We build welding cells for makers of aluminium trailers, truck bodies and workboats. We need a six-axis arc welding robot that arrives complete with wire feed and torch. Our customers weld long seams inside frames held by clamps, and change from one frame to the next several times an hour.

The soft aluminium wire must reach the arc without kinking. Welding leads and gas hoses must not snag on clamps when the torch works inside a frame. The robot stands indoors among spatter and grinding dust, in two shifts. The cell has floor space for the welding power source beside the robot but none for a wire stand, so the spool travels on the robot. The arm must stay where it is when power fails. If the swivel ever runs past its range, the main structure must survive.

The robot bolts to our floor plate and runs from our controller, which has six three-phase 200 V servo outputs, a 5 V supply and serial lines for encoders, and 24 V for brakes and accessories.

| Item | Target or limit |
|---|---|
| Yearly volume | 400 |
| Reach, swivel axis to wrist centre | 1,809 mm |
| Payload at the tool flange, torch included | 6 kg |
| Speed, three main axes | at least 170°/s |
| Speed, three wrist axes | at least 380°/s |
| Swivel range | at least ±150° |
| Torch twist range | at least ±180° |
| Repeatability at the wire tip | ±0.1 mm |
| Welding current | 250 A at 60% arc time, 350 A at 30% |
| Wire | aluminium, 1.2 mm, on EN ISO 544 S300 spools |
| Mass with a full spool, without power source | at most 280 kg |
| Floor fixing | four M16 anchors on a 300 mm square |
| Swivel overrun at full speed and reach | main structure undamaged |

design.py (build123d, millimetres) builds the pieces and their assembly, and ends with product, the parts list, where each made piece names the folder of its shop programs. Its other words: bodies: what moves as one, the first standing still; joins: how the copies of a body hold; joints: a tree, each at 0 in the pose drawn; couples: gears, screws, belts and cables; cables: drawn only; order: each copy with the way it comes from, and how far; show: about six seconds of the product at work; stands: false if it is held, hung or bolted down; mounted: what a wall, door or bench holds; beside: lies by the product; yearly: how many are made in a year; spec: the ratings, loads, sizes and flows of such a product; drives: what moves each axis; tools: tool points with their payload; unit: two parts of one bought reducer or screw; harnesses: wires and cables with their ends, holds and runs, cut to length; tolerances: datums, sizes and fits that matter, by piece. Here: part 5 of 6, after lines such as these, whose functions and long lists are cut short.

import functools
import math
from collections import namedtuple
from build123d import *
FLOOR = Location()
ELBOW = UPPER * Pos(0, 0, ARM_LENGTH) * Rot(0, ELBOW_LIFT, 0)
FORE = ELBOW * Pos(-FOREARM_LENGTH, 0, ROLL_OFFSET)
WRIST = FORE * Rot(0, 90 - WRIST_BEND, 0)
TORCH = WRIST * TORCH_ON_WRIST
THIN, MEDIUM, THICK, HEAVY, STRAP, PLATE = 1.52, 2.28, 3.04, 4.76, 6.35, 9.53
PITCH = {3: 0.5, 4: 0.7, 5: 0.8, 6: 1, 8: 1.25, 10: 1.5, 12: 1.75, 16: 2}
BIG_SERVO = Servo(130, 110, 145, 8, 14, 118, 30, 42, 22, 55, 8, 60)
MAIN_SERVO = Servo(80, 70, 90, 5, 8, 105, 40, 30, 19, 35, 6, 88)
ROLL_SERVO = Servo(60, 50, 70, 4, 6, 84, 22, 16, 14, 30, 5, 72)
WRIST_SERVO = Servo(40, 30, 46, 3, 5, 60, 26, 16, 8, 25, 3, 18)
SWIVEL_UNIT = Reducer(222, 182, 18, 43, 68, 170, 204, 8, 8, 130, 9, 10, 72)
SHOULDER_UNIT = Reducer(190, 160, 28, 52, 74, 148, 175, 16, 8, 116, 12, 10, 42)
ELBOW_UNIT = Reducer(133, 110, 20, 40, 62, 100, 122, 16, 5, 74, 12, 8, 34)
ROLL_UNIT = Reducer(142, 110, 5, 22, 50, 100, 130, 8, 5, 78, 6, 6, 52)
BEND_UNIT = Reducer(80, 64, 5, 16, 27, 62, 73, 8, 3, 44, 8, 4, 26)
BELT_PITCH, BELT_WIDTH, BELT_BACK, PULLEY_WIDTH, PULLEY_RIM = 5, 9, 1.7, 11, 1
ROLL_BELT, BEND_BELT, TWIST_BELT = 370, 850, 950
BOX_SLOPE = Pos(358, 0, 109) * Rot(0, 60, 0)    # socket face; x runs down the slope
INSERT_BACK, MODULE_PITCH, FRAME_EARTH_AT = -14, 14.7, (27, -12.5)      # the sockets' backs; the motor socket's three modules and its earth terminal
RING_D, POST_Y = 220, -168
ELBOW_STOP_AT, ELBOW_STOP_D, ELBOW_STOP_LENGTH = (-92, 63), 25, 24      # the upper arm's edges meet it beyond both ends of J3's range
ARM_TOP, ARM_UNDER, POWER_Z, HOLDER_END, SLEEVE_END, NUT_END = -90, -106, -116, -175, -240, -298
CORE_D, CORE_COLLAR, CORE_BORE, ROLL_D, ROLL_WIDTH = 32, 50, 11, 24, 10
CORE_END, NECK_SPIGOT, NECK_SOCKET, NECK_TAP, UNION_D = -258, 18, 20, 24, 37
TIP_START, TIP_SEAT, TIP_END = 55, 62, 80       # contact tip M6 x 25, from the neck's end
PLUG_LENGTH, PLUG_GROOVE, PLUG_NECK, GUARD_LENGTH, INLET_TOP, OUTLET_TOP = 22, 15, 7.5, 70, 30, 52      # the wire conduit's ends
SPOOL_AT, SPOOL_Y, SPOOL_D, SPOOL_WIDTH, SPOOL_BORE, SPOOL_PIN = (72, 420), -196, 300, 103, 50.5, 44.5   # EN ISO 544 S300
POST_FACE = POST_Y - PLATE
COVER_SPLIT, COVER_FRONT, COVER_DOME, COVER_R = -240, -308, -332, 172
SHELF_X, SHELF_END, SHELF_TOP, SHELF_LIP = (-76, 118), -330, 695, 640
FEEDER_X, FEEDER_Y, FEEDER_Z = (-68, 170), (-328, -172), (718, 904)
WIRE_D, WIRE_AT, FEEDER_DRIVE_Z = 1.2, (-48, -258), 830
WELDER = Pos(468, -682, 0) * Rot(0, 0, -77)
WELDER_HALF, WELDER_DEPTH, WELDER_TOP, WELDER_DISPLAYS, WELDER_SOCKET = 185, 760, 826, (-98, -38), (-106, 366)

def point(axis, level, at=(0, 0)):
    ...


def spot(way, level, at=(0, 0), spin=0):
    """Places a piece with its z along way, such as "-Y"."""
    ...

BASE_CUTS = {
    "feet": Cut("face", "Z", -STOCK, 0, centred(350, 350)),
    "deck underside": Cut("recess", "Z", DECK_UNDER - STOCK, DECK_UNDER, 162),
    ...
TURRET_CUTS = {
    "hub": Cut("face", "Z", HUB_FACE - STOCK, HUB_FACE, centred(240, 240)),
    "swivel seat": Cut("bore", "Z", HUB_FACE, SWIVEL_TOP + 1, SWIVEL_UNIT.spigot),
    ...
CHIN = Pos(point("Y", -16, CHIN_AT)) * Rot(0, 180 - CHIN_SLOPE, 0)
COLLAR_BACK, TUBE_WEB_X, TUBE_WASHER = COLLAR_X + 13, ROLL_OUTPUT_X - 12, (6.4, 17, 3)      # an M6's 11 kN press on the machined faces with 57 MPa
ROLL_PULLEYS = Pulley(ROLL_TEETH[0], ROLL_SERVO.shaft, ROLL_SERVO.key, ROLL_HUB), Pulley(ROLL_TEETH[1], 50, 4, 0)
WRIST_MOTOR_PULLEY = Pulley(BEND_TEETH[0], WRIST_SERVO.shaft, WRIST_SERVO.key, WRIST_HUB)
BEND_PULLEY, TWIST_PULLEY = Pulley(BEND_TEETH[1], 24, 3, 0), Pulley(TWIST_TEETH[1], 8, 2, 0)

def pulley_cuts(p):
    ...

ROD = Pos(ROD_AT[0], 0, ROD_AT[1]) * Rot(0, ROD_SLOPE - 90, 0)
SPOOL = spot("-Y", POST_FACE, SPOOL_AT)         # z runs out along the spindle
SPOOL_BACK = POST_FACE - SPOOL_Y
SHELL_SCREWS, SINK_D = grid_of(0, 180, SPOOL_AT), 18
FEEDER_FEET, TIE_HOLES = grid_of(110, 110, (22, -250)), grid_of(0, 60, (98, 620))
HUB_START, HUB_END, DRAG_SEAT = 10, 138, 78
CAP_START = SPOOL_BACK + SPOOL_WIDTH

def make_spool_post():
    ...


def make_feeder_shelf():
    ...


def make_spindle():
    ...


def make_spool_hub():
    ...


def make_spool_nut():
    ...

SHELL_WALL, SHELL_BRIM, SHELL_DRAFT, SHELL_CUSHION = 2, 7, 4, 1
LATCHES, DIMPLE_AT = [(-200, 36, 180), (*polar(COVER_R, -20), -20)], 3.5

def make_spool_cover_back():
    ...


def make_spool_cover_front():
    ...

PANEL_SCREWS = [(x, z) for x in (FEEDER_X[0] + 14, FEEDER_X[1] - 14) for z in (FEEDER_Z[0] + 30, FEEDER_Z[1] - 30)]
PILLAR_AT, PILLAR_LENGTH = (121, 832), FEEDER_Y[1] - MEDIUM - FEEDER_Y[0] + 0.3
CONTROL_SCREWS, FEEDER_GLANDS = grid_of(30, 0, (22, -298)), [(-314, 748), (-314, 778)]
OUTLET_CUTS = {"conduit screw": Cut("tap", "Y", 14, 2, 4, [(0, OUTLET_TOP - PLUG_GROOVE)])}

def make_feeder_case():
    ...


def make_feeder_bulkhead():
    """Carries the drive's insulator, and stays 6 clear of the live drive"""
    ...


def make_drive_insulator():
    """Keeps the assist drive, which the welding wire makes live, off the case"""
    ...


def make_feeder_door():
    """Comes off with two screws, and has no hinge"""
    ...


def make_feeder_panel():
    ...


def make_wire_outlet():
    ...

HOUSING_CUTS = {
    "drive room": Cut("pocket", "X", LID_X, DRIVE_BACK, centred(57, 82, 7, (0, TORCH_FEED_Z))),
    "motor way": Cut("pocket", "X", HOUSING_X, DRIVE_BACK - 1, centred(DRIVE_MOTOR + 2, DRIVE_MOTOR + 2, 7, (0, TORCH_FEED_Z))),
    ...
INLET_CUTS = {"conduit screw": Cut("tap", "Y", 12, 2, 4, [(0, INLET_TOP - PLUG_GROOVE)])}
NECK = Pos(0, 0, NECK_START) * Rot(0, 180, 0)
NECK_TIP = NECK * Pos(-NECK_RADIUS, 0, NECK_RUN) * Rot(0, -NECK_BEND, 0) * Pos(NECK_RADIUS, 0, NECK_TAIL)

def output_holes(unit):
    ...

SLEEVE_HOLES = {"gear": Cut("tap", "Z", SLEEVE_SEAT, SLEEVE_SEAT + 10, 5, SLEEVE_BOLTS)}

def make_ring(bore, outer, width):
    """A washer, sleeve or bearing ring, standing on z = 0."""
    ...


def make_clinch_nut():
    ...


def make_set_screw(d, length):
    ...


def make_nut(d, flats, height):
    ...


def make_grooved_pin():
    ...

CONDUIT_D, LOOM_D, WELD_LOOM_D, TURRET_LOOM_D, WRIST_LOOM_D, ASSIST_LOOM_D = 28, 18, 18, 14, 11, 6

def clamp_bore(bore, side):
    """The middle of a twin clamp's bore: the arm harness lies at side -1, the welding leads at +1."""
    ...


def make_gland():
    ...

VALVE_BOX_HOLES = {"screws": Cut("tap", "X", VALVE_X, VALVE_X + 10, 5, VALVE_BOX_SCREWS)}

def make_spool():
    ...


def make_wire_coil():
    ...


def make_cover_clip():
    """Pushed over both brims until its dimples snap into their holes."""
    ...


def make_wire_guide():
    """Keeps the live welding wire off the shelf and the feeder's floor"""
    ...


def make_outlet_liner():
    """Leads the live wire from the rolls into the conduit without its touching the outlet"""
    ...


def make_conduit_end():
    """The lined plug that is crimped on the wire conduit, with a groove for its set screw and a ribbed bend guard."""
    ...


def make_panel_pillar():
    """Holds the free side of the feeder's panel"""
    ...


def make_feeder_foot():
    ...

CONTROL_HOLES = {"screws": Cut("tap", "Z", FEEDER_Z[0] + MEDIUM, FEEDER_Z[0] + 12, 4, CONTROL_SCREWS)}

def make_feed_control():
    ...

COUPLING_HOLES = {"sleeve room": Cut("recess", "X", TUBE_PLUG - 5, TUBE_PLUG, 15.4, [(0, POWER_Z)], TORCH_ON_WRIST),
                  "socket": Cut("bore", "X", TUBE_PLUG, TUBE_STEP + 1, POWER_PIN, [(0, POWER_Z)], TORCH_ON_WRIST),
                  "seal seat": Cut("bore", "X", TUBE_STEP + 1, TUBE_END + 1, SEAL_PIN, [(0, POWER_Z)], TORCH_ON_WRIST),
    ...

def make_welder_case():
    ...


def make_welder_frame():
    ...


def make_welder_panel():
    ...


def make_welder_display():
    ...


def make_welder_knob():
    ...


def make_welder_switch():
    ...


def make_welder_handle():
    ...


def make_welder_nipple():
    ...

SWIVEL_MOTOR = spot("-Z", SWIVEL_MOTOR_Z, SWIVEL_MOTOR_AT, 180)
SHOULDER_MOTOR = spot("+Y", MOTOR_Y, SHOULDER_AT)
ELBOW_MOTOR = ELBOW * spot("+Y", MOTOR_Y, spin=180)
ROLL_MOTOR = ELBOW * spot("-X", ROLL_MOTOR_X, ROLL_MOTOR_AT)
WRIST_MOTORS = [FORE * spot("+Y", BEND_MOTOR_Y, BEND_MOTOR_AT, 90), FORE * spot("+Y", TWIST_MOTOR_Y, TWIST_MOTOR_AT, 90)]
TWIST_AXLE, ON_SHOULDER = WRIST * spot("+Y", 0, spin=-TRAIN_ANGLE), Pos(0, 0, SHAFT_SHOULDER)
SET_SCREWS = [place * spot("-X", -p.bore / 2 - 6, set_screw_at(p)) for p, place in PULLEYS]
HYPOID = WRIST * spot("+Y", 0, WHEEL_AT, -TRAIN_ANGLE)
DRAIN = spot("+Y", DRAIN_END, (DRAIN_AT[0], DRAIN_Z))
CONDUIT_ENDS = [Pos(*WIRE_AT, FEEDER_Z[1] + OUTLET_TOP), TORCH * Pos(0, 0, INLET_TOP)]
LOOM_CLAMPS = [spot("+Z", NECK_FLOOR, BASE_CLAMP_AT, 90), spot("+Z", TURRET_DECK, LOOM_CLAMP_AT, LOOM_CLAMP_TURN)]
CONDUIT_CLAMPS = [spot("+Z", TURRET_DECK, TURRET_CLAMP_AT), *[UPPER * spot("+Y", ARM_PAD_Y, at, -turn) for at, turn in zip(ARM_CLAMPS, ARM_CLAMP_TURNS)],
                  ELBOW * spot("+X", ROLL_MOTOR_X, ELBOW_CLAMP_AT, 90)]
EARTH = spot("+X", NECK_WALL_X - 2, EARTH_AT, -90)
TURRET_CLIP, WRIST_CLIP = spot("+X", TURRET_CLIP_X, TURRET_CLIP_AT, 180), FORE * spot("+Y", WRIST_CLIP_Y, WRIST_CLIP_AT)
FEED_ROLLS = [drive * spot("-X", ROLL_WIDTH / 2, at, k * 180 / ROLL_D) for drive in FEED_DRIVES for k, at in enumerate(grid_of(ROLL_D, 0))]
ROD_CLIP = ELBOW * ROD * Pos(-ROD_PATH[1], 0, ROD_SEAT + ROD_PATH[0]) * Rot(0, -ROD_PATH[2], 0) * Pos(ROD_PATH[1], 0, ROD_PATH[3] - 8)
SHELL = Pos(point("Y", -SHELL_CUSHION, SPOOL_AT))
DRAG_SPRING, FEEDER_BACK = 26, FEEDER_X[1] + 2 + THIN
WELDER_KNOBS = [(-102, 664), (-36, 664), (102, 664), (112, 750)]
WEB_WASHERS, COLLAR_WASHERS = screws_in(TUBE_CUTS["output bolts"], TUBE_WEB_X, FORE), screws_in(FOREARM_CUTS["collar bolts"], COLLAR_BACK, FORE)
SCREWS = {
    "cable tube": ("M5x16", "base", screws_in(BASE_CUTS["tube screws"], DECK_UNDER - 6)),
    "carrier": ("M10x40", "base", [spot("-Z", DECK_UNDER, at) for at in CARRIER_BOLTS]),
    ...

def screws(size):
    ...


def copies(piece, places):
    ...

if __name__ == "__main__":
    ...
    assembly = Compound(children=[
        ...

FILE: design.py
        *copies(make_ring(4.3, 12, 1), [place * Pos(0, 0, ROLL_WIDTH) for place in FEED_ROLLS]),  # Roll washer

        FLOOR * make_spool_post(),  # Spool post-1
        FLOOR * make_feeder_shelf(),  # Feeder shelf-1
        Pos(*WIRE_AT, SHELF_TOP - HEAVY) * make_wire_guide(),  # Wire guide-1
        Pos(*WIRE_AT, SHELF_TOP) * make_nut(12, 18, 10.8),  # Guide nut-1
        SPOOL * make_spindle(),  # Spindle-1
        spot("+Y", POST_Y, SPOOL_AT) * make_nut(16, 24, 19.6),  # Spindle nut-1
        SPOOL * Pos(0, 0, HUB_START - 2) * make_ring(20.5, 44, 2),  # Drag washer-1
        SPOOL * make_spool_hub(),  # Spool hub-1
        SPOOL * Pos(SPOOL_PIN, 0, HUB_START + 0.5) * make_grooved_pin(),  # Drive pin-1
        SPOOL * Pos(0, 0, DRAG_SEAT) * make_ring(21, 37, 3),  # Thrust washer-1
        SPOOL * Pos(0, 0, DRAG_SEAT + 3) * make_ring(23, 28, DRAG_SPRING - 3),  # Drag spring-1
        SPOOL * Pos(0, 0, DRAG_SEAT + DRAG_SPRING) * make_ring(10.5, 30, 2.5),  # Spring washer-1
        SPOOL * Pos(0, 0, DRAG_SEAT + DRAG_SPRING + 2.5) * make_nut(10, 16, 11.4),  # Drag nut-1
        SPOOL * Pos(0, 0, SPOOL_BACK) * make_spool(),  # Spool-1
        SPOOL * Pos(0, 0, SPOOL_BACK) * make_wire_coil(),  # Wire coil-1
        SPOOL * make_spool_nut(),  # Spool nut-1
        *copies(make_ring(5.5, 20, SHELL_CUSHION), [spot("-Y", POST_FACE, at) for at in SHELL_SCREWS]),  # Cover washer
        SHELL * make_spool_cover_back(),  # Spool cover back-1
        SHELL * make_spool_cover_front(),  # Spool cover front-1
        *copies(make_cover_clip(), [SHELL * Pos(x, COVER_SPLIT, z) * Rot(0, -turn, 0) for x, z, turn in LATCHES]),  # Cover clip
        *copies(make_feeder_foot(), [Pos(*at, SHELF_TOP) for at in FEEDER_FEET]),  # Feeder foot
        FLOOR * make_feeder_case(),  # Feeder case-1
        *copies(make_clinch_nut(), [spot("-Y", FEEDER_Y[1] - MEDIUM, at) for at in PANEL_SCREWS]),  # Clinch nut
        FLOOR * make_feeder_bulkhead(),  # Feeder bulkhead-1
        FLOOR * make_feeder_door(),  # Feeder door-1
        FLOOR * make_feeder_panel(),  # Feeder panel-1
        spot("-Y", FEEDER_Y[1] - MEDIUM, PILLAR_AT) * make_panel_pillar(),  # Panel pillar-1
        FLOOR * make_feed_control(),  # Feed control-1
        *copies(make_gland(), [spot("+X", FEEDER_BACK, at) for at in FEEDER_GLANDS]),  # Feeder gland
        *copies(make_nut(16, 20, 4), [spot("-X", FEEDER_BACK - THIN, at) for at in FEEDER_GLANDS]),  # Gland nut
        Pos(*WIRE_AT, FEEDER_Z[1]) * make_wire_outlet(),  # Wire outlet-1
        spot("-Z", FEEDER_Z[1] - MEDIUM, WIRE_AT) * make_nut(12, 18, 10.8),  # Outlet nut-1
        Pos(*WIRE_AT, FEEDER_Z[1]) * make_outlet_liner(),  # Outlet liner-1
        FLOOR * make_drive_insulator(),  # Drive insulator-1
        *copies(make_conduit_end(), CONDUIT_ENDS),  # Conduit end
        *copies(make_set_screw(4, 8), [place * spot("+Y", PLUG_NECK / 2 + 8, (0, -PLUG_GROOVE)) for place in CONDUIT_ENDS]),  # Conduit set screw

        WELDER * make_welder_case(),  # Welder case-1
        WELDER * make_welder_frame(),  # Welder frame-1
        WELDER * make_welder_panel(),  # Welder panel-1
        *copies(make_welder_display(), [WELDER * spot("-Y", 10, (x, 756)) for x in WELDER_DISPLAYS]),  # Welder display
        *copies(make_welder_knob(), [*[WELDER * spot("-Y", 10, at) for at in WELDER_KNOBS], WELDER * spot("-Y", 20, WELDER_SOCKET)]),  # Welder knob
        WELDER * spot("-Y", 20, (72, 226)) * make_welder_switch(),  # Welder switch-1
        WELDER * spot("-Y", -6, (68, 250)) * make_welder_handle(),  # Welder handle-1
        WELDER * spot("-Y", 20, (-70, 48)) * make_welder_nipple(),  # Welder nipple-1

        *screws("M3x6"),  # Screw M3x6
        *screws("M3x8"),  # Screw M3x8
        *screws("M3x10 sunk"),  # Screw M3x10 sunk
        *screws("M3x12"),  # Screw M3x12
        *screws("M3x12 button"),  # Screw M3x12 button
        *screws("M3x20"),  # Screw M3x20
        *screws("M4x6 button"),  # Screw M4x6 button
        *screws("M4x8 button"),  # Screw M4x8 button
        *screws("M4x10"),  # Screw M4x10
        *screws("M4x12"),  # Screw M4x12
        *screws("M4x16"),  # Screw M4x16
        *screws("M4x20"),  # Screw M4x20
        *screws("M4x30"),  # Screw M4x30
        *screws("M5x10"),  # Screw M5x10
        *screws("M5x12"),  # Screw M5x12
        *screws("M5x14"),  # Screw M5x14
        *screws("M5x16"),  # Screw M5x16
        *screws("M5x20"),  # Screw M5x20
        *screws("M5x25"),  # Screw M5x25
        *screws("M5x30"),  # Screw M5x30
        *screws("M6x10"),  # Screw M6x10
        *screws("M6x12"),  # Screw M6x12
        *screws("M6x16"),  # Screw M6x16
        *screws("M6x25"),  # Screw M6x25
        *screws("M6x30"),  # Screw M6x30
        *screws("M6x35"),  # Screw M6x35
        *screws("M6x40"),  # Screw M6x40
        *screws("M6x45"),  # Screw M6x45
        *screws("M6x50"),  # Screw M6x50
        *screws("M8x20 sunk"),  # Screw M8x20 sunk
        *screws("M8x25"),  # Screw M8x25
        *screws("M8x30"),  # Screw M8x30
        *screws("M8x40"),  # Screw M8x40
        *screws("M10x30"),  # Screw M10x30
        *screws("M10x40"),  # Screw M10x40
        *screws("M12x45"),  # Screw M12x45
    ])


# ================================================================ product
def at(frame, *p):
    return [round(v, 3) for v in (frame * Pos(*p)).position] if p else at(frame, 0, 0, 0)


def way(frame, name):
    """A frame's axis, such as "-Y", in the product."""
    tip = (frame * Pos(point(name[1], int(name[0] + "1")))).position - frame.position
    return [round(v, 6) for v in tip]


def named(*sets):
    """The copies of these sets of screws."""
    counts, names = {}, []
    for name, (size, _, places) in SCREWS.items():
        first = counts.get(size, 0)
        counts[size] = first + len(places)
        names += [f"Screw {size}-{k + 1}" for k in range(first, counts[size]) if name in sets]
    return names


def every(piece, count):
    return [f"{piece}-{k + 1}" for k in range(count)]


def ones(pieces):
    return [name if name[-1].isdigit() else f"{name}-1" for name in pieces.split(", ")]


def servo(kind, number=1, parts=("stator", "brake", "encoder")):
    return [f"{kind} {part}-{number}" for part in parts]


def whole_servo(kind, number=1):
    return servo(kind, number, ("stator", "rotor", "brake", "encoder"))


def reducer(joint):
    return [f"{joint} reducer {part}-1" for part in ("case", "output", "input")]


def bearing(kind, number=1):
    return [f"{kind} bearing {ring}-{number}" for ring in ("inner", "outer")]


def thread(male, d, start, end, pitch=None, on=FLOOR):
    return {"male": male, "d": d, "pitch": pitch or PITCH[d], "from": at(on, 0, 0, start), "to": at(on, 0, 0, end)}


def threads(cuts):
    return [thread(False, c.size, c.top, c.end, on=c.on * spot("+" + c.axis, 0, p)) for c in cuts.values() if c.kind == "tap" for p in c.places]


def made(names, material, finish, **more):
    return {name: {"folder": name.lower().replace(" ", "_"), "material": material, "finish": finish, **more} for name in names.split(", ")}


def bought(what, grams, finish="steel", material="steel", **more):
    return {"bought": what, "grams": grams, "finish": finish, "material": material, **more}


def servo_pieces(kind, m, rating, grams, cap):
    shaft = "keyed shaft with oil seal" if m in (BIG_SERVO, MAIN_SERVO) else "keyed shaft"      # these two close the grease baths of J1 to J3
    what = f"AC servo motor 200 V {rating}, {m.side} mm flange, {shaft}, with 24 V brake and absolute encoder"
    return {f"{kind} stator": bought(what, round(grams * 0.58), "black paint"), f"{kind} brake": bought(what, round(grams * 0.18), cap),
            f"{kind} rotor": bought(what, round(grams * 0.2), threads=[thread(False, 6, m.reach, m.reach - 16)] if m.shaft >= MAIN_SERVO.shaft else []),
            f"{kind} encoder": bought(what, round(grams * 0.04), cap, "aluminium")}


def reducer_pieces(joint, unit, what, grams, input_holes=None):
    return {f"{joint} reducer case": bought(what, round(grams * 0.36)), f"{joint} reducer input": bought(what, round(grams * 0.06), threads=threads(input_holes or {})),
            f"{joint} reducer output": bought(what, round(grams * 0.58), threads=threads(output_holes(unit)))}


def bought_pulley(p, grams):
    return bought(f"flanged timing pulley HTD {p.teeth}-5M-{BELT_WIDTH}, bore {p.bore} H7 with {p.key} mm keyway", grams, "aluminium", "aluminium", threads=threads(pulley_cuts(p)))


def put(what, frame=None, side="+Z", travel=60):
    step = {"put": ones(what) if isinstance(what, str) else what}
    return {**step, "from": way(frame, side), "travel": travel} if frame is not None else step


def drive_in(name):
    size, _, places = SCREWS[name]
    return put(named(name), places[0], "+Z", int(size.split()[0].split("x")[1]) + 2)


def reach_in(name, aside, sunk=0, washers=()):
    """Screws that come in from the side, one by one and each after its washer, before they are driven home."""
    size, _, places = SCREWS[name]
    length = int(size.split("x")[1]) + sunk + 2
    return [{"put": [copy], "path": [[v * length for v in way(place, "+Z")], list(aside(place.position).normalized() * 120)]}
            for k, (screw, place) in enumerate(zip(named(name), places)) for copy in (*washers[k:k + 1], screw)]


def unit(name, steps, frame, side, travel):
    """A group that is built on the bench, and then fitted."""
    return [{"group": name, "steps": steps}, put([f"@{name}"], frame, side, travel)]


def pulley_on(name, number, frame, side):
    return [put(name, frame, side, 30), put(f"Pulley set screw-{number}", SET_SCREWS[number - 1], "+Z", 25)]


def hinge(name, on, moves, frame, axis="+Z", **more):
    return {"name": name, "type": "hinge", "on": on, "moves": moves, "at": at(frame), "axis": way(frame, axis), **more}


def runner(name, on, frame, axis="+Z", **more):
    return hinge(name, on, name, frame, axis, **more)


def geared_by(follows, joint, name, ratio):
    return {"follows": follows, "drive": joint, "ratio": ratio, "between": [f"{name} reducer input-1", f"{name} reducer output-1"], "unit": True}


def drive(joint, kind, number, rated, peak, speed, **more):
    return {"joint": joint, "by": servo(kind, number, ("stator", "rotor")), "rated": rated, "peak": peak, "speed": speed, "brake": True, **more}


WHITE, GRAPHITE, BLACK = "#e4e4e6 paint", "#2b2b30 paint", "#1b1b1e paint"
STANDARDS = {"": "ISO4762", "button": "ISO7380", "sunk": "ISO10642"}
MOTOR_CONNECTOR = "heavy-duty modular connector set, size 10 B, 6 poles 16 A and 34 poles 10 A, coded: bulkhead housing with male insert and locking lever, and hood"
SIGNAL_CONNECTOR = "heavy-duty EMC connector set, size 10 B, 42 poles 10 A, coded: bulkhead housing with female insert and locking lever, and hood"
FEED_UNIT = "servo wire feed drive 24 V 60 W with gearbox, two geared roll shafts and sprung pressure arm"
HYPOID_SET = "hypoid reducer gear set 18:1, 46 mm bore"
COMBINED_LINER = "combined neck liner 2x4 for aluminium wire: PTFE with brass nipple, and brass spiral"
SPOOL_OF_WIRE = "spool S300 of aluminium welding wire 1.2 mm, 7 kg"
POWER_SOURCE = "inverter MIG welding power source 350 A"
WELDER_PARTS = ones("Welder case, Welder frame, Welder panel, Welder switch, Welder handle, Welder nipple") + every("Welder display", 2) + every("Welder knob", 5)
ROLL_SHAFTS = ones("Feed shaft, Pressure shaft, Feed shaft-2, Pressure shaft-2")
FOREARM_WASHERS = every("Forearm washer", len(WEB_WASHERS + COLLAR_WASHERS))
ROLL_BODIES = ("assist roll", "assist pressure roll", "torch roll", "torch pressure roll")

PIECES = {
    **made("Base", "ductile iron", GRAPHITE, threads=threads(BASE_CUTS)),
    **made("Turret", "ductile iron", GRAPHITE, threads=threads(TURRET_CUTS)),
    **made("Connector box", "aluminium A356", GRAPHITE),
    **made("Upper arm, Elbow housing, Elbow cover, Forearm tube, Forearm, Forearm cover, Wrist body", "aluminium A356", WHITE),
    **made("Torch clamp", "aluminium A356", BLACK),
    **made("Wrist case", "aluminium 6061-T6", WHITE),
    **made("Torch adapter, Torch holder, Centring ring, Roll liner", "aluminium 6061-T6", "aluminium"),
    **made("Centre gear, Swivel pinion, Twist shaft, Idler gear, Twist gear", "case-hardening steel 16MnCr5", "steel"),
    **made("Cable tube, Hollow flange, Stop pin", "alloy steel 42CrMo4", "steel"),
    **made("Bearing retainer", "aluminium 6061-T6", WHITE),
    **made("Feed roll", "tool steel O1", "steel"),
    **made("Shoulder cap, Elbow cap, Conduit guard, Motor guard, Pinion cap", "steel DC01", WHITE),
    **made("Turret lid, Box lid", "steel DC01", GRAPHITE),
    **made("Wrist motor plate, Belt guard", "steel DC01", "zinc steel"),
    **made("Roll motor mount, Index plate", "mild steel S235", "zinc steel"),
    **made("Centre spacer", "mild steel S235", "steel"),
    **made("Feeder case, Feeder door", "steel DC01", BLACK),
    **made("Feeder panel", "steel DC01", "#565a63 paint"),
    **made("Spool post, Feeder shelf", "mild steel S235", GRAPHITE),
    **made("Valve bracket, Conduit support, Rod socket, Feeder bulkhead", "mild steel S235", BLACK),
    **made("Support rod", "spring steel", "blackened steel"),
    **made("Spindle", "free-cutting steel 11SMnPb30", "zinc steel", threads=[thread(True, 16, -5, -32), thread(True, 10, 104, 120)]),
    **made("Spool hub", "acetal (POM)", "dark grey plastic", threads=[thread(True, 48, 119, HUB_END, 2)]),
    **made("Spool nut", "acetal (POM)", "dark grey plastic", threads=[thread(False, 48, CAP_START, CAP_START + 24, 2)]),
    **made("Spool cover back, Spool cover front", "PC", "clear"),
    **made("Wire outlet", "brass C360", "brass", threads=[thread(True, 12, -5, -16), *threads(OUTLET_CUTS)]),
    **made("Wire inlet", "acetal (POM)", "black plastic", threads=[thread(True, 12, -4, -16), *threads(INLET_CUTS)]),
    **made("Torch housing", "phenolic laminate", "black plastic", threads=threads(HOUSING_CUTS)),
    **made("Torch lid", "acetal (POM)", "black plastic"),
    **made("Motor cover", "PA6-GF30 V0", "black plastic"),
    **made("Torch sleeve, Nut grip, Drive insulator", "phenolic laminate", "black plastic"),
    **made("Neck nut", "brass C360", "brass", threads=[thread(False, CORE_D, SLEEVE_END - 2, CORE_END - 2, 1.5)]),
    **made("Torch core", "brass C360", "brass", threads=[thread(True, CORE_D, SLEEVE_END - 2, CORE_END, 1.5)]),
    **made("Neck plug", "brass C360", "brass"),
    **made("Power tube", "copper", "copper"),
    **made("Torch neck", "copper", "copper", threads=[thread(False, 16, 0, -NECK_TAP, on=NECK.inverse() * NECK_TIP)]),
    **made("Gas diffuser", "brass C360", "brass", threads=[thread(True, 16, -4, -20), thread(True, 16, 9, 26, 1), thread(False, 6, TIP_SEAT, TIP_START - 2)]),
    **made("Contact tip", "copper", "copper", threads=[thread(True, 6, TIP_SEAT - 2, TIP_START)]),
    **made("Gas nozzle", "copper", "nickel", threads=[thread(False, 22, 9, 28, 1)]),
    **made("Encoder board", "FR4", "green"),
    **servo_pieces("Main", MAIN_SERVO, "1 kW 3.18 N m", 3600, "aluminium"),
    **servo_pieces("Shoulder", BIG_SERVO, "2 kW 6.37 N m", 9500, "black paint"),
    **servo_pieces("Roll", ROLL_SERVO, "400 W 1.27 N m", 1600, "aluminium"),
    **servo_pieces("Wrist", WRIST_SERVO, "100 W 0.32 N m", 680, "aluminium"),
    **reducer_pieces("Swivel", SWIVEL_UNIT, "hollow cycloidal reducer, size RV-50C, 32.54:1, with main bearings and seals", 14600, SLEEVE_HOLES),
    **reducer_pieces("Shoulder", SHOULDER_UNIT, "cycloidal reducer, size RV-80N, 141:1, with main bearings and seals", 9800),
    **reducer_pieces("Elbow", ELBOW_UNIT, "cycloidal reducer, size RV-25N, 126:1, with main bearings and seals", 4000),
    **reducer_pieces("Roll", ROLL_UNIT, "hollow strain wave reducer, size 32, 50:1, with crossed roller bearing and seals", 3100),
    **reducer_pieces("Bend", BEND_UNIT, "hollow strain wave reducer, size 17 high torque, 50:1, with crossed roller bearing and seals", 720),
    "Hypoid pinion": bought(HYPOID_SET, 25), "Hypoid ring": bought(HYPOID_SET, 240),
    "Twist key": bought("parallel key DIN 6885 A 2x2x8", 0.2), "Pinion spacer": bought("ground inner ring spacer 8x10.4x1", 0.3),
    **{f"{name} belt": bought(f"toothed belt HTD {length}-5M-{BELT_WIDTH}", grams, "black rubber", "rubber")
       for name, length, grams in (("Roll", ROLL_BELT, 14), ("Bend", BEND_BELT, 31), ("Twist", TWIST_BELT, 35))},
    "Roll motor pulley": bought_pulley(ROLL_PULLEYS[0], 70), "Roll pulley": bought_pulley(ROLL_PULLEYS[1], 56),
    "Wrist motor pulley": bought_pulley(WRIST_MOTOR_PULLEY, 27), "Bend pulley": bought_pulley(BEND_PULLEY, 48), "Twist pulley": bought_pulley(TWIST_PULLEY, 54),
    **{f"Centre bearing {ring}": bought("ball bearing 6812, 60x78x10", 52) for ring in ("inner", "outer")},
    **{f"Flange bearing {ring}": bought("crossed roller bearing RA6008, 60x76x8", 45) for ring in ("inner", "outer")},
    **{f"Wrist bearing {ring}": bought("ball bearing 688-2RS with contact seals, 8x16x5", 2) for ring in ("inner", "outer")},      # they keep the wrist's grease from the belts
    **{f"Pinion head bearing {ring}": bought("angular contact ball bearing 7001C, 15 degrees, 12x28x8", 10) for ring in ("inner", "outer")},
    **{f"Pinion bearing {ring}": bought("angular contact ball bearing 708C, 15 degrees, 8x22x7", 6) for ring in ("inner", "outer")},
    **{f"Idler bearing {ring}": {"bought": "BEARING 626"} for ring in ("inner", "outer")},
    "Idler pin": {"bought": "ISO2338 6x28"}, "Idler circlip": bought("circlip for bores DIN 472 19x1", 0.8, "blackened steel", "spring steel", flexible=True),
    "Long idler spacer": bought("ground inner ring spacer 6x9x6", 1.6), "Short idler spacer": bought("ground inner ring spacer 6x9x4, minus tolerance", 1.1),
    "Tube seal": bought("lip seal 48x62x7 NBR", 12, "black rubber", "rubber NBR"), "Base O-ring": {"bought": "ORING 48x2", "material": "rubber NBR"},
    "Flange seal": bought("lip seal 64x72x4 NBR", 5, "black rubber", "rubber NBR"),
    "Bore seal": bought("lip seal 46x56x5 NBR", 5, "black rubber", "rubber NBR"),
    "Shoulder buffer": bought("urethane buffer 40x28 on a steel plate", 70, "black rubber", "TPU"),
    "Rear buffer": bought("urethane buffer 40x54 on a steel plate", 100, "black rubber", "TPU"),
    "Elbow buffer": bought("urethane buffer 22x64x16 on a steel plate", 45, "#8a4a32 plastic", "TPU"),
    "Eye bolt": bought("eye bolt DIN 580 M12", 170, "zinc steel", threads=[thread(True, 12, 0, -20)]),
    "Anchor bolt": bought("floor anchor bolt M16", 120, "zinc steel"), "Anchor washer": {"bought": "ISO7089 M16"},
    "Base socket": bought(MOTOR_CONNECTOR, 190, "grey paint", "aluminium"), "Signal socket": bought(SIGNAL_CONNECTOR, 190, "grey paint", "aluminium"),
    "Controller plug": bought(MOTOR_CONNECTOR, 260, "grey paint", "aluminium"), "Signal plug": bought(SIGNAL_CONNECTOR, 260, "grey paint", "aluminium"),
    "Elbow stop": bought(f"urethane-covered steel bush 12x{ELBOW_STOP_D}x{ELBOW_STOP_LENGTH}", 65, "black rubber"),
    "Drain elbow": bought("push-in grease elbow M6 for 6 mm pipe", 14, "brass", "brass", threads=[thread(True, 6, 0, 7)]),
    "Drain pipe": bought("grease extension pipe 6x1 with an M10 end, tapped M6", 19, "zinc steel", threads=[thread(True, 10, 0, -14), thread(False, 6, 0, -10)]),
    "Board grommet": bought("split cable entry grommet 20x18 for 12 mm", 3, "black rubber", "rubber NBR"),
    "Shoulder washer": bought("hardened washer ISO 7089 M10, 300 HV", 3.6), "Elbow washer": bought("hardened washer ISO 7089 M8, 300 HV", 1.8),
    "Forearm washer": bought("hardened washer DIN 7349 6.4x17x3, 300 HV", 4.6), "Roll dowel": bought("diamond locating pin 8x16, hardened, shank s6, head g6", 5.6),
    "Pinion head shim": bought("shim ring DIN 988 20x28, about 0.25, chosen at assembly", 0.6),
    "Pinion shim": bought("shim ring DIN 988 16x22, about 0.5, chosen at assembly", 0.7),
    "Ring shim": bought("precision shim ring 60x65, 0.2 to 0.8 in steps of 0.02, chosen at assembly", 1.9),
    "Conduit end": bought("lined end plug with bend guard for 10 mm wire conduit", 25, "black plastic", "brass"),
    "Outlet liner": bought("PTFE wire guide tube 2x6 with collar", 4, "white plastic", "PTFE"),
    "Blanking plug": bought("insulating blanking plug 8 mm", 0.2, "black plastic", "PA6"),
    "Welding inlet": bought("insulated welding panel socket 35-50", 110, "black plastic", "brass"),
    "Gas inlet": bought("gas bulkhead nipple M12 for 6 mm hose", 35, "brass", "brass", threads=[thread(True, 12, 0, -18)]),
    "Loom clamp": bought("twin cable clamp 18 + 18, split, polypropylene", 25, "black plastic", "PP"),

    "Conduit clamp": bought("twin conduit clamp 28 + 18, split, aluminium", 100, "aluminium", "aluminium"),
    "Wrist loom clip": bought("P-clip for an 11 mm bundle", 2, "black plastic", "PA6"), "Turret loom clip": bought("P-clip for a 14 mm bundle", 3, "black plastic", "PA6"),
    "Conduit clip": bought("wing clip for 10 mm wire conduit", 35, "black plastic", "PA6"),
    "Rod clip": bought("guide clip for a 6.35 mm rod and 10 mm conduit", 1, "black plastic", "PA6"),
    "Grease plug": bought("screw plug M6 with bonded seal", 4, "zinc steel", threads=[thread(True, 6, 0, -8)]),
    "Sleeve cuff": bought("barbed cable sleeve cuff for a 48 mm hole", 18, "#b9bbc2 plastic", "rubber"),
    "Board spacer": bought("hexagon spacer M3x8, male and female", 2, "brass", "brass", threads=[thread(True, 3, 0, -6), thread(False, 3, 8, 2)]),
    "Valve box": bought("welding junction box with solenoid gas valve 24 V 6 W", 750, "#55565c paint", "aluminium", threads=threads(VALVE_BOX_HOLES)),
    "Torch coupling": bought("insulated torch cable coupling 350 A with gas passage and screw clamp", 260, "black plastic", "brass", threads=threads(COUPLING_HOLES)),
    "Neck liner": bought(COMBINED_LINER, 7, "#c0281e plastic", "PTFE", flexible=True), "Liner O-ring": {"bought": "ORING 8x1.5"},
    "Liner spiral": bought(COMBINED_LINER, 17, "brass", "brass", flexible=True),
    "Nozzle insulator": bought("MIG nozzle insulator 350 A, glass-bonded mica between brass thread bushes M16x1 and M22x1", 20, "#b89a5a plastic", "glass-bonded mica",
                               threads=[thread(False, 16, 6, 26, 1), thread(True, 22, 12, 26, 1)]),
    "Neck seal": {"bought": "ORING 15.5x1.5", "material": "rubber FKM"}, "Tube O-ring": {"bought": "ORING 7.5x1.5", "material": "rubber FKM"},
    "Neck jacket": bought("silicone-coated glass sleeving, 22 bore", 22, "black rubber", "silicone rubber"),
    "Tube insulation": bought("heavy-wall heat-shrink sleeve 19/6", 4, "black plastic", "polyolefin"),
    "Feed drive": bought(FEED_UNIT, 620, "black paint", "aluminium"),
    **{f"{kind} shaft": bought(FEED_UNIT, 40, threads=[thread(False, 4, ROLL_WIDTH - 0.1, 0)]) for kind in ("Feed", "Pressure")},
    "Feed control": bought("assist feeder control unit 24 V with display and M4 brass inserts", 450, "black plastic", "ABS", threads=threads(CONTROL_HOLES)),
    "Feeder foot": bought("stand-off insulator 28x23 with M6 brass inserts", 30, "#1d2c48 plastic", "bakelite", threads=[thread(False, 6, 0, 10), thread(False, 6, 23, 13)]),
    "Feeder gland": bought("cable gland M16x1.5", 8, "black plastic", "PA6", threads=[thread(True, 16, 0, -8, 1.5)]),
    "Panel pillar": bought("hexagon spacer M4, 8 across flats, 154 long", 22, "aluminium", "aluminium", threads=[thread(False, 4, 0, 10), thread(False, 4, PILLAR_LENGTH, PILLAR_LENGTH - 10)]),
    "Gland nut": bought("gland nut M16x1.5", 2, "black plastic", "PA6", threads=[thread(False, 16, 0, 4, 1.5)]),
    "Spool": bought(SPOOL_OF_WIRE, 750, "#26242a plastic", "PS"), "Wire coil": bought(SPOOL_OF_WIRE, 7000, "aluminium", "aluminium"),
    "Cover clip": bought("spring edge clip for a 4 mm rim", 3, "zinc steel", "spring steel", flexible=True),
    "Wire guide": bought("insulating wire inlet bush M12", 3, "black plastic", "PA6", threads=[thread(True, 12, 0, 17)]), "Guide nut": {"bought": "ISO4032 M12"},
    "Cover washer": bought("rubber washer 5.5x20x1", 0.4, "black rubber", "rubber EPDM"),
    "Drag washer": bought("fibre friction washer 20.5x44x2", 3, "#7a4a30 plastic", "phenolic laminate"),
    "Drag spring": bought("compression spring 2.5x28x36", 14, material="spring steel"),
    "Thrust washer": {"bought": "ISO7089 M20"}, "Spring washer": bought("washer ISO 7093 M10", 12), "Roll washer": bought("washer ISO 7093 M4", 1),
    "Drive spacer": bought("spacer 4.3x8x3", 0.8), "Pinion washer": bought("shaft end washer 6.4x25x2", 7), "Earth lock washer": bought("serrated lock washer DIN 6798 A5.3", 0.3),
    "Drag nut": {"bought": "ISO7040 M10"}, "Spindle nut": {"bought": "ISO7040 M16"}, "Outlet nut": {"bought": "ISO4032 M12"}, "Clinch nut": {"bought": "CLINCH M4"},
    "Wrist dowel": {"bought": "ISO2338 6x18"}, "Drive pin": bought("grooved pin ISO 8745 8x28", 11),
    "Pulley set screw": {"bought": "ISO4026 M4x6"}, "Coupling set screw": {"bought": "ISO4026 M6x16"}, "Tube set screw": {"bought": "ISO4026 M6x8"},
    "Conduit set screw": {"bought": "ISO4026 M4x8"}, "Tool dowel": {"bought": "ISO2338 4x35"}, "Neck pin": {"bought": "ISO2338 3x8"},
    **{f"Screw {size}": {"bought": f"{STANDARDS[size.partition(' ')[2]]} {size.split()[0]}"} for size, _, _ in SCREWS.values()},
    "Welder case": bought(POWER_SOURCE, 58000, "#dedcd4 paint"), "Welder frame": bought(POWER_SOURCE, 1400, "#29292b plastic", "ABS"),
    "Welder panel": bought(POWER_SOURCE, 350, "#d6d3c8 plastic", "ABS"), "Welder display": bought(POWER_SOURCE, 5, "black plastic", "ABS"),
    "Welder knob": bought(POWER_SOURCE, 10, "black plastic", "ABS"), "Welder switch": bought(POWER_SOURCE, 130, "#8d8d90 plastic", "ABS"),
    "Welder handle": bought(POWER_SOURCE, 30, "black plastic", "ABS"), "Welder nipple": bought(POWER_SOURCE, 30, "nickel", "brass"),
}

BODIES = {
    "base": ones("Base, Connector box, Cable tube, Base O-ring, Stop pin, Swivel reducer output"),
    "turret": ones("Turret, Swivel reducer case, Centre bearing outer, Tube seal, Eye bolt, Shoulder buffer, Encoder board, Turret lid, Shoulder reducer case, "
                   "Loom clamp-2, Conduit clamp, Spool post, Feeder shelf, Spindle, Spindle nut, Drag washer, Thrust washer, Drag spring, Spring washer, Drag nut, "
                   "Wire guide, Guide nut, Cover washer, Cover washer-2, Spool cover back, Spool cover front, "
                   "Feeder case, Feeder bulkhead, Feeder door, Feeder panel, Feed control, Feed drive, Wire outlet, Outlet nut, "
                   "Rear buffer, Board grommet, Turret loom clip, Panel pillar, Drive insulator, Outlet liner, Conduit end, Conduit set screw")
    + servo("Main") + servo("Shoulder") + every("Board spacer", 4) + every("Cover clip", len(LATCHES)) + every("Feeder foot", 4) + every("Feeder gland", 2) + every("Gland nut", 2)
    + every("Clinch nut", len(PANEL_SCREWS)) + every("Grease plug", 4),
    "upper arm": ones("Upper arm, Shoulder reducer output, Elbow reducer output, Shoulder cap, Elbow cap, Conduit guard, Conduit clamp-2, Conduit clamp-3")
    + every("Shoulder washer", SHOULDER_UNIT.out_count) + every("Elbow washer", ELBOW_UNIT.out_count),
    "elbow": ones("Elbow housing, Elbow reducer case, Elbow buffer, Elbow stop, Motor guard, Elbow cover, Valve bracket, Valve box, Conduit support, Conduit clip, Conduit clip-2, "
                  "Rod socket, Support rod, Rod clip, Roll reducer case, Roll motor mount, Roll belt, Belt guard, Conduit clamp-4, Loom clamp-3, Grease plug-5, Grease plug-6")
    + servo("Main", 2) + servo("Roll"),
    "forearm": ones("Forearm tube, Roll liner, Roll reducer output, Centring ring, Forearm, Forearm cover, Sleeve cuff, Wrist motor plate, Wrist motor plate-2, Bend belt, Twist belt, "
                    "Bend reducer case, Wrist loom clip, Roll dowel") + servo("Wrist") + servo("Wrist", 2) + FOREARM_WASHERS,
    "wrist": ones("Wrist case, Wrist body, Bend reducer output, Sleeve cuff-2, Idler bearing inner, Wrist bearing outer, Pinion head bearing outer, Pinion bearing outer, "
                  "Flange bearing outer, Bearing retainer, Flange seal, Bore seal, Pinion cap, Grease plug-7, Grease plug-8, Idler pin, Long idler spacer, Short idler spacer")
    + ones("Pinion head shim, Pinion shim") + every("Wrist dowel", 2),
    "flange": ones("Hollow flange, Hypoid ring, Ring shim, Flange bearing inner, Torch adapter, Torch clamp, Torch coupling, Coupling set screw, Torch holder, Torch housing, Torch lid, "
                   "Wire inlet, Torch core, Torch sleeve, Power tube, Neck nut, Torch neck, Gas diffuser, Nozzle insulator, Contact tip, Gas nozzle, Feed drive-2, "
                   "Tube insulation, Tube O-ring, Neck plug, Neck pin, Neck seal, Nut grip, Neck jacket, Neck liner, Liner spiral, Liner O-ring, Motor cover, Conduit end-2, Conduit set screw-2")
    + every("Drive spacer", 2) + every("Tool dowel", 2) + every("Tube set screw", 2) + every("Blanking plug", 2),
    "swivel input": ones("Swivel reducer input, Centre gear, Centre spacer, Centre bearing inner"),
    "swivel rotor": ones("Main rotor, Swivel pinion, Pinion washer"),
    "shoulder rotor": ones("Shoulder rotor, Shoulder reducer input"),
    "elbow rotor": ones("Main rotor-2, Elbow reducer input"),
    "roll rotor": ones("Roll rotor, Roll motor pulley, Pulley set screw"),
    "roll input": ones("Roll reducer input, Roll pulley, Pulley set screw-2"),
    "bend rotor": ones("Wrist rotor, Wrist motor pulley, Pulley set screw-3"),
    "bend input": ones("Bend reducer input, Bend pulley, Pulley set screw-4, Wrist bearing outer-2"),
    "twist rotor": ones("Wrist rotor-2, Wrist motor pulley-2, Pulley set screw-5"),
    "twist shaft": ones("Twist shaft, Twist pulley, Pulley set screw-6, Wrist bearing inner, Wrist bearing inner-2, Twist key-2, Pinion spacer"),
    "twist idler": ones("Idler gear, Idler bearing outer, Idler circlip"),
    "twist pinion": ones("Hypoid pinion, Twist gear, Twist key, Pinion head bearing inner, Pinion bearing inner"),
    "spool": ones("Spool hub, Drive pin, Spool, Wire coil, Spool nut"),
    **{name: [ROLL_SHAFTS[k], f"Feed roll-{k + 1}", f"Roll washer-{k + 1}"] for k, name in enumerate(ROLL_BODIES)},
}

# Dowels (m6), the grooved pin, seal cases and most bearing journals (k5) are drawn at their nominal size, without their interference
JOINS = [[*ones(pair), how] for how, pairs in {
    "press": ["Centre bearing inner, Swivel reducer input", "Tube seal, Turret", "Wrist dowel, Wrist case", "Wrist dowel-2, Wrist case",
              "Stop pin, Base", "Roll dowel, Forearm tube", "Idler pin, Wrist case", "Idler bearing inner, Idler pin", "Idler bearing outer, Idler gear", "Wrist bearing outer, Wrist case",
              "Wrist bearing outer-2, Bend reducer input", "Wrist bearing inner, Twist shaft",
              "Wrist bearing inner-2, Twist shaft", "Pinion bearing inner, Hypoid pinion", "Pinion head bearing inner, Hypoid pinion", "Twist gear, Hypoid pinion",
              "Flange seal, Bearing retainer", "Bore seal, Wrist body", "Sleeve cuff, Forearm", "Sleeve cuff-2, Wrist body", "Drive pin, Spool hub",
              "Tool dowel, Torch adapter", "Tool dowel-2, Torch core", "Neck pin, Torch core", "Nut grip, Neck nut",
              "Blanking plug, Torch coupling", "Blanking plug-2, Torch coupling", "Roll liner, Forearm tube", *[f"{nut}, Feeder case" for nut in every("Clinch nut", len(PANEL_SCREWS))]],
    "crimp": ["Tube insulation, Power tube", "Neck jacket, Torch neck"],   # shrunk and stretched on
    "solder": ["Power tube, Torch core", "Neck plug, Torch neck"],      # silver brazed by torch; the neck lies in a jig that clocks its bend to the pin hole
    "clamp": ["Rod clip, Support rod"],
    "glue": ["Support rod, Rod socket"],      # retaining compound
    "weld": ["Feeder shelf, Spool post", "Feeder bulkhead, Feeder case", "Rod socket, Conduit support"],       # MAG fillets, before coating
    "snap": [f"Cover clip-{k + 1}, Spool cover {half}" for k in range(len(LATCHES)) for half in ("back", "front")],
}.items() for pair in pairs]


def wrist_motor(name, number, set_screw):
    return [*unit(f"{name} motor", [put(whole_servo("Wrist", number)), put(f"Wrist motor plate-{number}", FORE, "+Y", 30), drive_in(f"{name} motor"),
                                    *pulley_on(f"Wrist motor pulley-{number}", set_screw, FORE, "+Y")], FORE, "+Y", 140),
            {"put": [f"{name.title()} belt-1"], "in_place": "wound"}, drive_in(f"{name} plate")]


def feed_unit(number, frame, *fixing):
    pair = (2 * number - 1, 2 * number)
    return [put([f"Feed drive-{number}", f"Feed shaft-{number}", f"Pressure shaft-{number}"], frame, "-X", 150), *fixing,
            *[step for k in pair for step in (put(f"Feed roll-{k}", frame, "-X", 45), put(f"Roll washer-{k}", frame, "-X", 35), drive_in(ROLL_BODIES[k - 1]))]]


ORDER = [
    put("Base"), put("Base O-ring", FLOOR, "-Z", 90), put("Cable tube", FLOOR, "-Z", 240), drive_in("cable tube"), put("Loom clamp", FLOOR, "+X"),
    put("Drain elbow", FLOOR, "-Z", 90), put("Drain pipe", DRAIN, "+Z", 130), put("Grease plug-9", DRAIN), put("Stop pin", FLOOR, "+Z", 120),
    put("Index plate", FLOOR, "-X"), drive_in("index plate"),
    *unit("swivel", [put(reducer("Swivel")), put("Centre gear", FLOOR), drive_in("centre gear"), put("Centre spacer", FLOOR), put(bearing("Centre"), FLOOR), put("Turret", FLOOR, "+Z", 90),
                     drive_in("swivel case")], FLOOR, "+Z", 150),
    drive_in("carrier"), put("Tube seal", FLOOR), put("Grease plug, Grease plug-2", FLOOR), put("Grease plug-3, Grease plug-4", FLOOR, "-Y"),
    put(every("Anchor washer", 4), FLOOR, "+Z", 10), put(every("Anchor bolt", 4), FLOOR, "+Z", 40), put("Eye bolt", FLOOR),
    {"group": "swivel motor", "steps": [put(whole_servo("Main")), put("Swivel pinion", FLOOR, "-Z"), put("Pinion washer", FLOOR, "-Z"), drive_in("pinion")]},
    {"put": ["@swivel motor"], "path": [[0, 0, 100], [0, 10, 0], [0, 0, 120]]},      # its flange goes round the lifting eye
    drive_in("swivel motor"), put("Shoulder buffer, Rear buffer", FLOOR), drive_in("shoulder buffer"),
    put("Loom clamp-2", FLOOR), put("Conduit clamp", FLOOR), put("Board grommet", FLOOR), put("Turret loom clip", TURRET_CLIP),
    put(every("Board spacer", 4), FLOOR), put("Encoder board", FLOOR), drive_in("board"),
    put(reducer("Shoulder"), FLOOR, "+Y", 90), drive_in("shoulder case"), put(whole_servo("Shoulder"), FLOOR, "-Y", 80), drive_in("shoulder motor"),
    put("Upper arm", FLOOR, "+Y"), put(every("Shoulder washer", SHOULDER_UNIT.out_count), FLOOR, "+Y"), drive_in("shoulder output"),
    *unit("elbow", [
        put("Elbow housing"), put("Grease plug-5, Grease plug-6", ELBOW, "-Y", 90),
        put(reducer("Elbow"), ELBOW, "+Y", 90), drive_in("elbow case"), put(whole_servo("Main", 2), ELBOW, "-Y", 130), drive_in("elbow motor"),
        *unit("roll reducer", [put(reducer("Roll")), *pulley_on("Roll pulley", 2, ELBOW, "+X")], ELBOW, "-X", 80), drive_in("roll case"),
        *unit("roll motor", [put("Roll motor mount"), put(whole_servo("Roll"), ELBOW, "+X"), drive_in("roll motor"), *pulley_on("Roll motor pulley", 1, ELBOW, "-X")], ELBOW, "+X", 220),
        {"put": ["Roll belt-1"], "in_place": "wound"}, drive_in("roll mount"), put("Belt guard", ELBOW, "+X", 220), drive_in("belt guard"),
        put("Elbow stop", ELBOW, "+Y"), drive_in("elbow stop"),
        put("Elbow buffer", ELBOW * CHIN), drive_in("elbow buffer"), put("Motor guard", ELBOW, "+X", 120), drive_in("motor guard")], FLOOR, "-Y", 60),
    put(every("Elbow washer", ELBOW_UNIT.out_count), FLOOR, "+Y"), drive_in("elbow output"), put("Shoulder cap, Elbow cap", FLOOR, "+Y"), drive_in("hub caps"),
    *unit("forearm tube", [put("Forearm tube"), put("Roll liner", FORE, "+X"), put("Roll dowel", FORE, "+X")], FORE, "-X", 120),
    put(FOREARM_WASHERS[:len(WEB_WASHERS)], FORE, "-X", 180), drive_in("roll output"), put("Centring ring", FORE, "-X"),
    *unit("forearm", [
        put("Forearm"), put("Sleeve cuff", FORE, "-X", 20), put("Wrist loom clip", FORE, "+Y"),
        *unit("bend reducer", [put(reducer("Bend")), *pulley_on("Bend pulley", 4, FORE, "+Y"), put(bearing("Wrist", 2), FORE, "+Y")], FORE, "-Y", 60), drive_in("bend case"),
        # a sleeve backs each inner ring while the twist shaft is pressed in: the first through the case's back on the bench, the second from the belts' side
        *unit("wrist case", [put("Wrist case"), put(every("Wrist dowel", 2), FORE, "-Y"), put("Idler pin", FORE, "-Y"), put(bearing("Wrist"), FORE, "-Y"),
                             put("Pinion cap", FORE, "+Y"), drive_in("pinion cap"), put("Pinion shim", FORE, "-Y"), put("Grease plug-7", WRIST, "-X"),
                             put("Twist shaft", FORE, "-Y", 90)], FORE, "-Y", 70),
        drive_in("bend output"), put("Long idler spacer", FORE, "-Y", 30),
        *unit("idler", [put("Idler gear"), put(bearing("Idler"), FORE, "-Y"), put("Idler circlip", FORE, "-Y", 10)], FORE, "-Y", 30), put("Short idler spacer", FORE, "-Y", 30),
        *unit("pinion", [put("Hypoid pinion"), put(bearing("Pinion head"), FORE, "-Y"), put("Twist key", HYPOID, "+X", 10),
                         put("Twist gear", FORE, "+Y"), put(bearing("Pinion"), FORE, "+Y")], FORE, "-Y", 30),
        *unit("wrist body", [
            put("Wrist body"), put("Bore seal", WRIST, "-Z", 70), put("Sleeve cuff-2", WRIST, "+Z", 90), put("Grease plug-8", WRIST, "-Y"), put("Pinion head shim", WRIST, "+Y"),
            *unit("flange", [put("Bearing retainer"), put("Flange seal", WRIST, "-Z"), put("Hollow flange", WRIST, "-Z", 80), put(bearing("Flange"), WRIST, "+Z", 70),
                             put("Ring shim", WRIST), put("Hypoid ring", WRIST), drive_in("ring gear")], WRIST, "-Z", 70),
            drive_in("retainer")], FORE, "-Y", 40),
        drive_in("wrist front"), drive_in("wrist back"),
        *wrist_motor("bend", 1, 3), put("Pinion spacer", FORE, "+Y"), put("Twist key-2", TWIST_AXLE, "+X", 10),
        *pulley_on("Twist pulley", 6, FORE, "+Y"), *wrist_motor("twist", 2, 5)], FORE, "-X", 30),
    *reach_in("collar", lambda p: p - Vector(at(FORE, COLLAR_BACK + TUBE_WASHER[2], 0, 0)), washers=FOREARM_WASHERS[len(WEB_WASHERS):]),
    # the harnesses are laid into the open clamps, which are then screwed shut
    put("Conduit clamp-2, Conduit clamp-3", FLOOR, "+Y"), put("Conduit clamp-4", ELBOW, "+X"), put("Earth lock washer", EARTH),
    *[drive_in(name) for name in ("earth", "base clamp", "loom clamp", "turret clip", "turret clamp", "arm clamps", "elbow clamp", "wrist clip")],
    *unit("connector box", [put("Connector box"), put("Base socket, Controller plug", BOX_SLOPE), put("Signal socket, Signal plug", BOX_SLOPE),
                            put("Welding inlet, Gas inlet", BOX_SLOPE), drive_in("sockets")], FLOOR, "+X", 60),
    *reach_in("connector box", lambda p: Vector(0, p.Y, 0)), put("Box lid", FLOOR), drive_in("box lid"),
    *unit("adapter", [put("Torch adapter"), put("Tool dowel", WRIST)], WRIST, "-Z", 60), drive_in("adapter"),
    *unit("torch clamp", [put("Torch clamp"), put("Torch holder", TORCH, "-Z"), drive_in("holder")], WRIST, "-Z", 60), drive_in("pinch"),
    put("Torch coupling", WRIST, "-Z", 80), put("Coupling set screw", WRIST, "+X", 25),
    *unit("torch", [
        put("Torch core"), put("Power tube", TORCH, "+X"), put("Tube insulation", TORCH, "+X", 120), put("Tube O-ring", TORCH, "+X", 12),
        put("Tool dowel-2", TORCH), put("Neck pin", TORCH, "-Z"), put("Torch sleeve", TORCH, "-Z", 150),
        *unit("torch head", [put("Torch housing"), put("Wire inlet", TORCH), *feed_unit(2, TORCH, put(every("Drive spacer", 2), TORCH, "-X"), drive_in("torch drive")),
                             put("Torch lid", TORCH, "-X"), drive_in("torch lid"), put("Motor cover", TORCH, "+X", 80), drive_in("motor cover")], TORCH, "+Z", 30),
        *[{"put": [name], "in_place": "threaded"} for name in ones("Neck liner, Liner spiral, Liner O-ring")],
        *unit("neck", [put("Torch neck"), put("Neck nut", TORCH), put("Neck plug", TORCH), put("Neck seal", TORCH, "+Z", 15),
                       {"put": ["Nut grip-1"], "along": "Torch neck-1"}, {"put": ["Neck jacket-1"], "in_place": "threaded"},
                       *[put(name, TORCH * NECK_TIP, "+Z", 90) for name in ("Gas diffuser", "Nozzle insulator", "Contact tip", "Gas nozzle")]],
              TORCH, "-Z", 30)], TORCH, "-X", 120),
    *reach_in("sleeve", lambda p: Vector(0, -1, 0), 6), *reach_in("torch head", lambda p: Vector(0, p.Y, 0), 6),
    put(every("Tube set screw", 2), TORCH, "-Z", 20), put(every("Blanking plug", 2), TORCH, "-Z", 10),
    *unit("spool stand", [put("Spool post"), put("Feeder shelf", FLOOR, "-Y"), put("Spindle", FLOOR, "-Y"), put("Spindle nut", FLOOR, "+Y"),
                          put("Wire guide", FLOOR, "-Z"), put("Guide nut", FLOOR), put(every("Feeder foot", 4), FLOOR), drive_in("feet below")], FLOOR, "-Y", 60),
    drive_in("post"),
    *unit("feeder", [put("Feeder case"), put("Feeder bulkhead", FLOOR, "-Y", 170), put(every("Clinch nut", len(PANEL_SCREWS)), FLOOR, "-Y", 170),
                     put("Wire outlet", FLOOR), put("Outlet nut", FLOOR, "-Z", 14), put("Outlet liner", FLOOR, "+Z", 100),
                     put("Drive insulator", FLOOR, "+X", 200), drive_in("drive insulator"),
                     *feed_unit(1, FLOOR, drive_in("assist drive")), put("Feed control", FLOOR, "-Y"), drive_in("feed control"),
                     put("Panel pillar", FLOOR, "-Y"), drive_in("pillar foot")], FLOOR, "+Z", 30),
    drive_in("feet above"), put("Feeder door", FLOOR, "-X"),
    *unit("feeder panel", [put("Feeder panel"), put(every("Feeder gland", 2), FLOOR, "+X"), put(every("Gland nut", 2), FLOOR, "-X", 20)], FLOOR, "+X", 120),
    drive_in("feeder panels"), drive_in("pillar head"),
    put("Elbow cover", ELBOW, "+X", 220), drive_in("cover ears"), drive_in("cover foot"),
    *unit("valve", [put("Valve bracket"), put("Valve box", ELBOW, "+X"), drive_in("valve box")], ELBOW, "+X", 120), drive_in("valve bracket"),
    put("Loom clamp-3", ELBOW, "+Z", 80), drive_in("valve clamp"),
    put("Turret lid", FLOOR, "+Z", 30), drive_in("turret lid"), put("Conduit guard", FLOOR, "+Y"), drive_in("conduit guard"),
    put("Forearm cover", FORE, "+Y"), drive_in("forearm cover"),
    *unit("support", [put("Conduit support"), put("Rod socket", ELBOW, "-Y"), put("Support rod", ELBOW * ROD), put("Rod clip", ROD_CLIP, "+Z", 20),
                      put(every("Conduit clip", 2), ELBOW, "-Y"), drive_in("conduit clips")], ELBOW, "+Z", 40),
    drive_in("support"),
    put(every("Cover washer", 2), SPOOL), put("Spool cover back", SPOOL, "+Z", 150), drive_in("spool cover"), put("Drag washer", SPOOL, "+Z", 130),
    *unit("hub", [put("Spool hub"), put("Drive pin", SPOOL)], SPOOL, "+Z", 130),
    *[put(name, SPOOL, "+Z", 70) for name in ("Thrust washer", "Drag spring", "Spring washer", "Drag nut")],
    put("Spool, Wire coil", SPOOL, "+Z", 140), put("Spool nut", SPOOL), put("Spool cover front", SPOOL, "+Z", 100),
    *[put(f"Cover clip-{k + 1}", Rot(0, -turn, 0), "+X", 12) for k, (_, _, turn) in enumerate(LATCHES)],
    *[step for k, place in enumerate(CONDUIT_ENDS, 1) for step in (put(f"Conduit end-{k}", place, "+Z", 30), put(f"Conduit set screw-{k}", place, "+Y", 15))],
    put(WELDER_PARTS, FLOOR),
]

# ================================================================ wiring
# The controller stands in its own cabinet, with the amplifiers, the brake outputs and the two-channel stop circuit that cuts them.
# Base socket and controller plug: for each motor three-phase 200 V from its amplifier, earth, and 24 V for its brake (0.8 A at most).
#   16 A module: J2 (11.3 A) on 1 to 6. 10 A modules: J1 and J3 (5.7 A) on 7 to 18, J4 (2.1 A) on 19 to 24, J5 and J6 (1.1 A) on 25 to 36; 37 to 40 are spare.
#   The base's earth lead is on the PE terminal of the modules' frame.
# Signal socket: 5 V 0.7 A on two pairs to the encoder board, which feeds and backs up all six encoders; a serial pair from each encoder to its amplifier;
#   24 V for the gas valve (0.25 A) and the assist feeder (2.5 A) with its command pair; the torch feed motor (2.5 A) and its encoder.
#   Each data cable's screen runs by its drain wire to a contact of its own, and is earthed in the controller; an encoder's supply screen joins it in the plug.
# The open motors of J1 to J3 have sealed, screw-locked metal plugs; those under covers have latching housings.
# Welding inlet: 250 A at 60% arc time or 350 A at 30%, 195 A rms, from the power source. Gas inlet: argon at 2 bar, through the valve box to the torch.
MOTORS = {"J1": ("Main stator-1", MAIN_SERVO, SWIVEL_MOTOR, "AWG18", 5.7), "J2": ("Shoulder stator-1", BIG_SERVO, SHOULDER_MOTOR, "AWG14", 11.3),
          "J3": ("Main stator-2", MAIN_SERVO, ELBOW_MOTOR, "AWG18", 5.7), "J4": ("Roll stator-1", ROLL_SERVO, ROLL_MOTOR, "AWG22", 2.1),
          "J5": ("Wrist stator-1", WRIST_SERVO, WRIST_MOTORS[0], "AWG24", 1.1), "J6": ("Wrist stator-2", WRIST_SERVO, WRIST_MOTORS[1], "AWG24", 1.1)}
ENCODER_SUPPLY = (("+5V_ENC", "red"), ("GND", "black"), ("VBAT", "pink"))
MOTOR_PLUGS = {BIG_SERVO: ("M17 7", "M12 8"), MAIN_SERVO: ("M12 power 6", "M12 8"), ROLL_SERVO: ("Micro-Fit 2x3", "JST PA 6"), WRIST_SERVO: ("Micro-Fit 2x3", "JST PA 6")}
# Contacts for U, V, W, earth and the brake. A round plug's last contact is its earth contact, which closes first and bonds the shell
POWER_PINS = {"M17 7": (1, 2, 3, 7, 4, 5), "M12 power 6": (1, 2, 3, 6, 4, 5), "Micro-Fit 2x3": (1, 2, 3, 4, 5, 6)}
SOCKET_ORDER = ("J2", "J1", "J3", "J4", "J5", "J6")     # six contacts each in the base socket; the first six are its 16 A module
FEED_SIGNALS = (("FEED_5V", "red"), ("FEED_0V", "black"), ("FEED_A", "white"), ("FEED_B", "orange"))
WELD_ROPES, ROPE_MM2, WELD_AMPS = 3, 16, 195
SCREENED_D = {3: 4, 5: 4.7}                     # over the jacket, by cores


def end(on, by, frame, p, out, row="+Y", **more):
    return {"on": on, "by": by, "at": at(frame, *p), "out": way(frame, out), "row": way(frame, row), **more}


def hold(frame, p, along, **how):
    return {"at": at(frame, *p), "along": way(frame, along), **how}


def contact_rows(middles, counts, row_pitch, pitch, first=1):
    """Numbered places of the contacts in like inserts, whose middles lie in a line down the socket."""
    return dict(enumerate([(x + row_pitch * (row - (len(counts) - 1) / 2), pitch * (k - (count - 1) / 2))
                           for x in middles for row, count in enumerate(counts) for k in range(count)], first))


# One module of six 16 A contacts and two of seventeen 10 A contacts for the motors, and an insert of 42 for the signals
CONTACTS_16A = contact_rows([-MODULE_PITCH], [3, 3], 6, 8)
CONTACTS_10A = contact_rows([0, MODULE_PITCH], [6, 5, 6], 4, 5, len(CONTACTS_16A) + 1)
SIGNAL_CONTACTS = contact_rows([0], [6] * 7, 8, 5)


def base_contacts(socket, place, x, contacts, keyed, **rating):
    """Crimp contacts in the back of a base socket, whose wires gather at x. They are pushed in through the box's hand hole."""
    pins = {str(number): at(place, *p, INSERT_BACK) for number, p in contacts.items()}
    return end(socket, "ferrule", place, (x, 0, INSERT_BACK), "-Z", pins=pins, keyed=keyed, after="@connector box", **rating)


def motor_contact(axis, lead):
    """The base socket's contact for one of a motor's six leads."""
    number = 6 * SOCKET_ORDER.index(axis) + lead
    return f"power 16 A.{number}" if number in CONTACTS_16A else f"power.{number}"


def twin_clamps(side):
    """Holds c1 to c6: the bores on one side of the clamps from the base to the elbow."""
    clamps = [(f"{name} clamp-{k + 1}", place, bore) for name, places, bore in (("Loom", LOOM_CLAMPS, LOOM_D), ("Conduit", CONDUIT_CLAMPS, CONDUIT_D))
              for k, place in enumerate(places)]
    return {f"c{k + 1}": hold(place, clamp_bore(bore, side), "+Y", by=name) for k, (name, place, bore) in enumerate(clamps)}


def screened(start, finish, first, cores, pins, drain=None, amps=0.05):
    """drain: the screen's net, and its pin at each end."""
    wires = [[net, str(first + k), str(pins + k), colour, amps] for k, (net, colour) in enumerate(cores)]
    wires += [[drain[0], str(drain[1]), str(drain[2]), "grey", 0]] if drain else []
    return {"kind": f"{len(wires)}x0.14 screened twisted robot cable", "d": SCREENED_D[len(wires)], "from": start, "to": finish, "cores": wires}
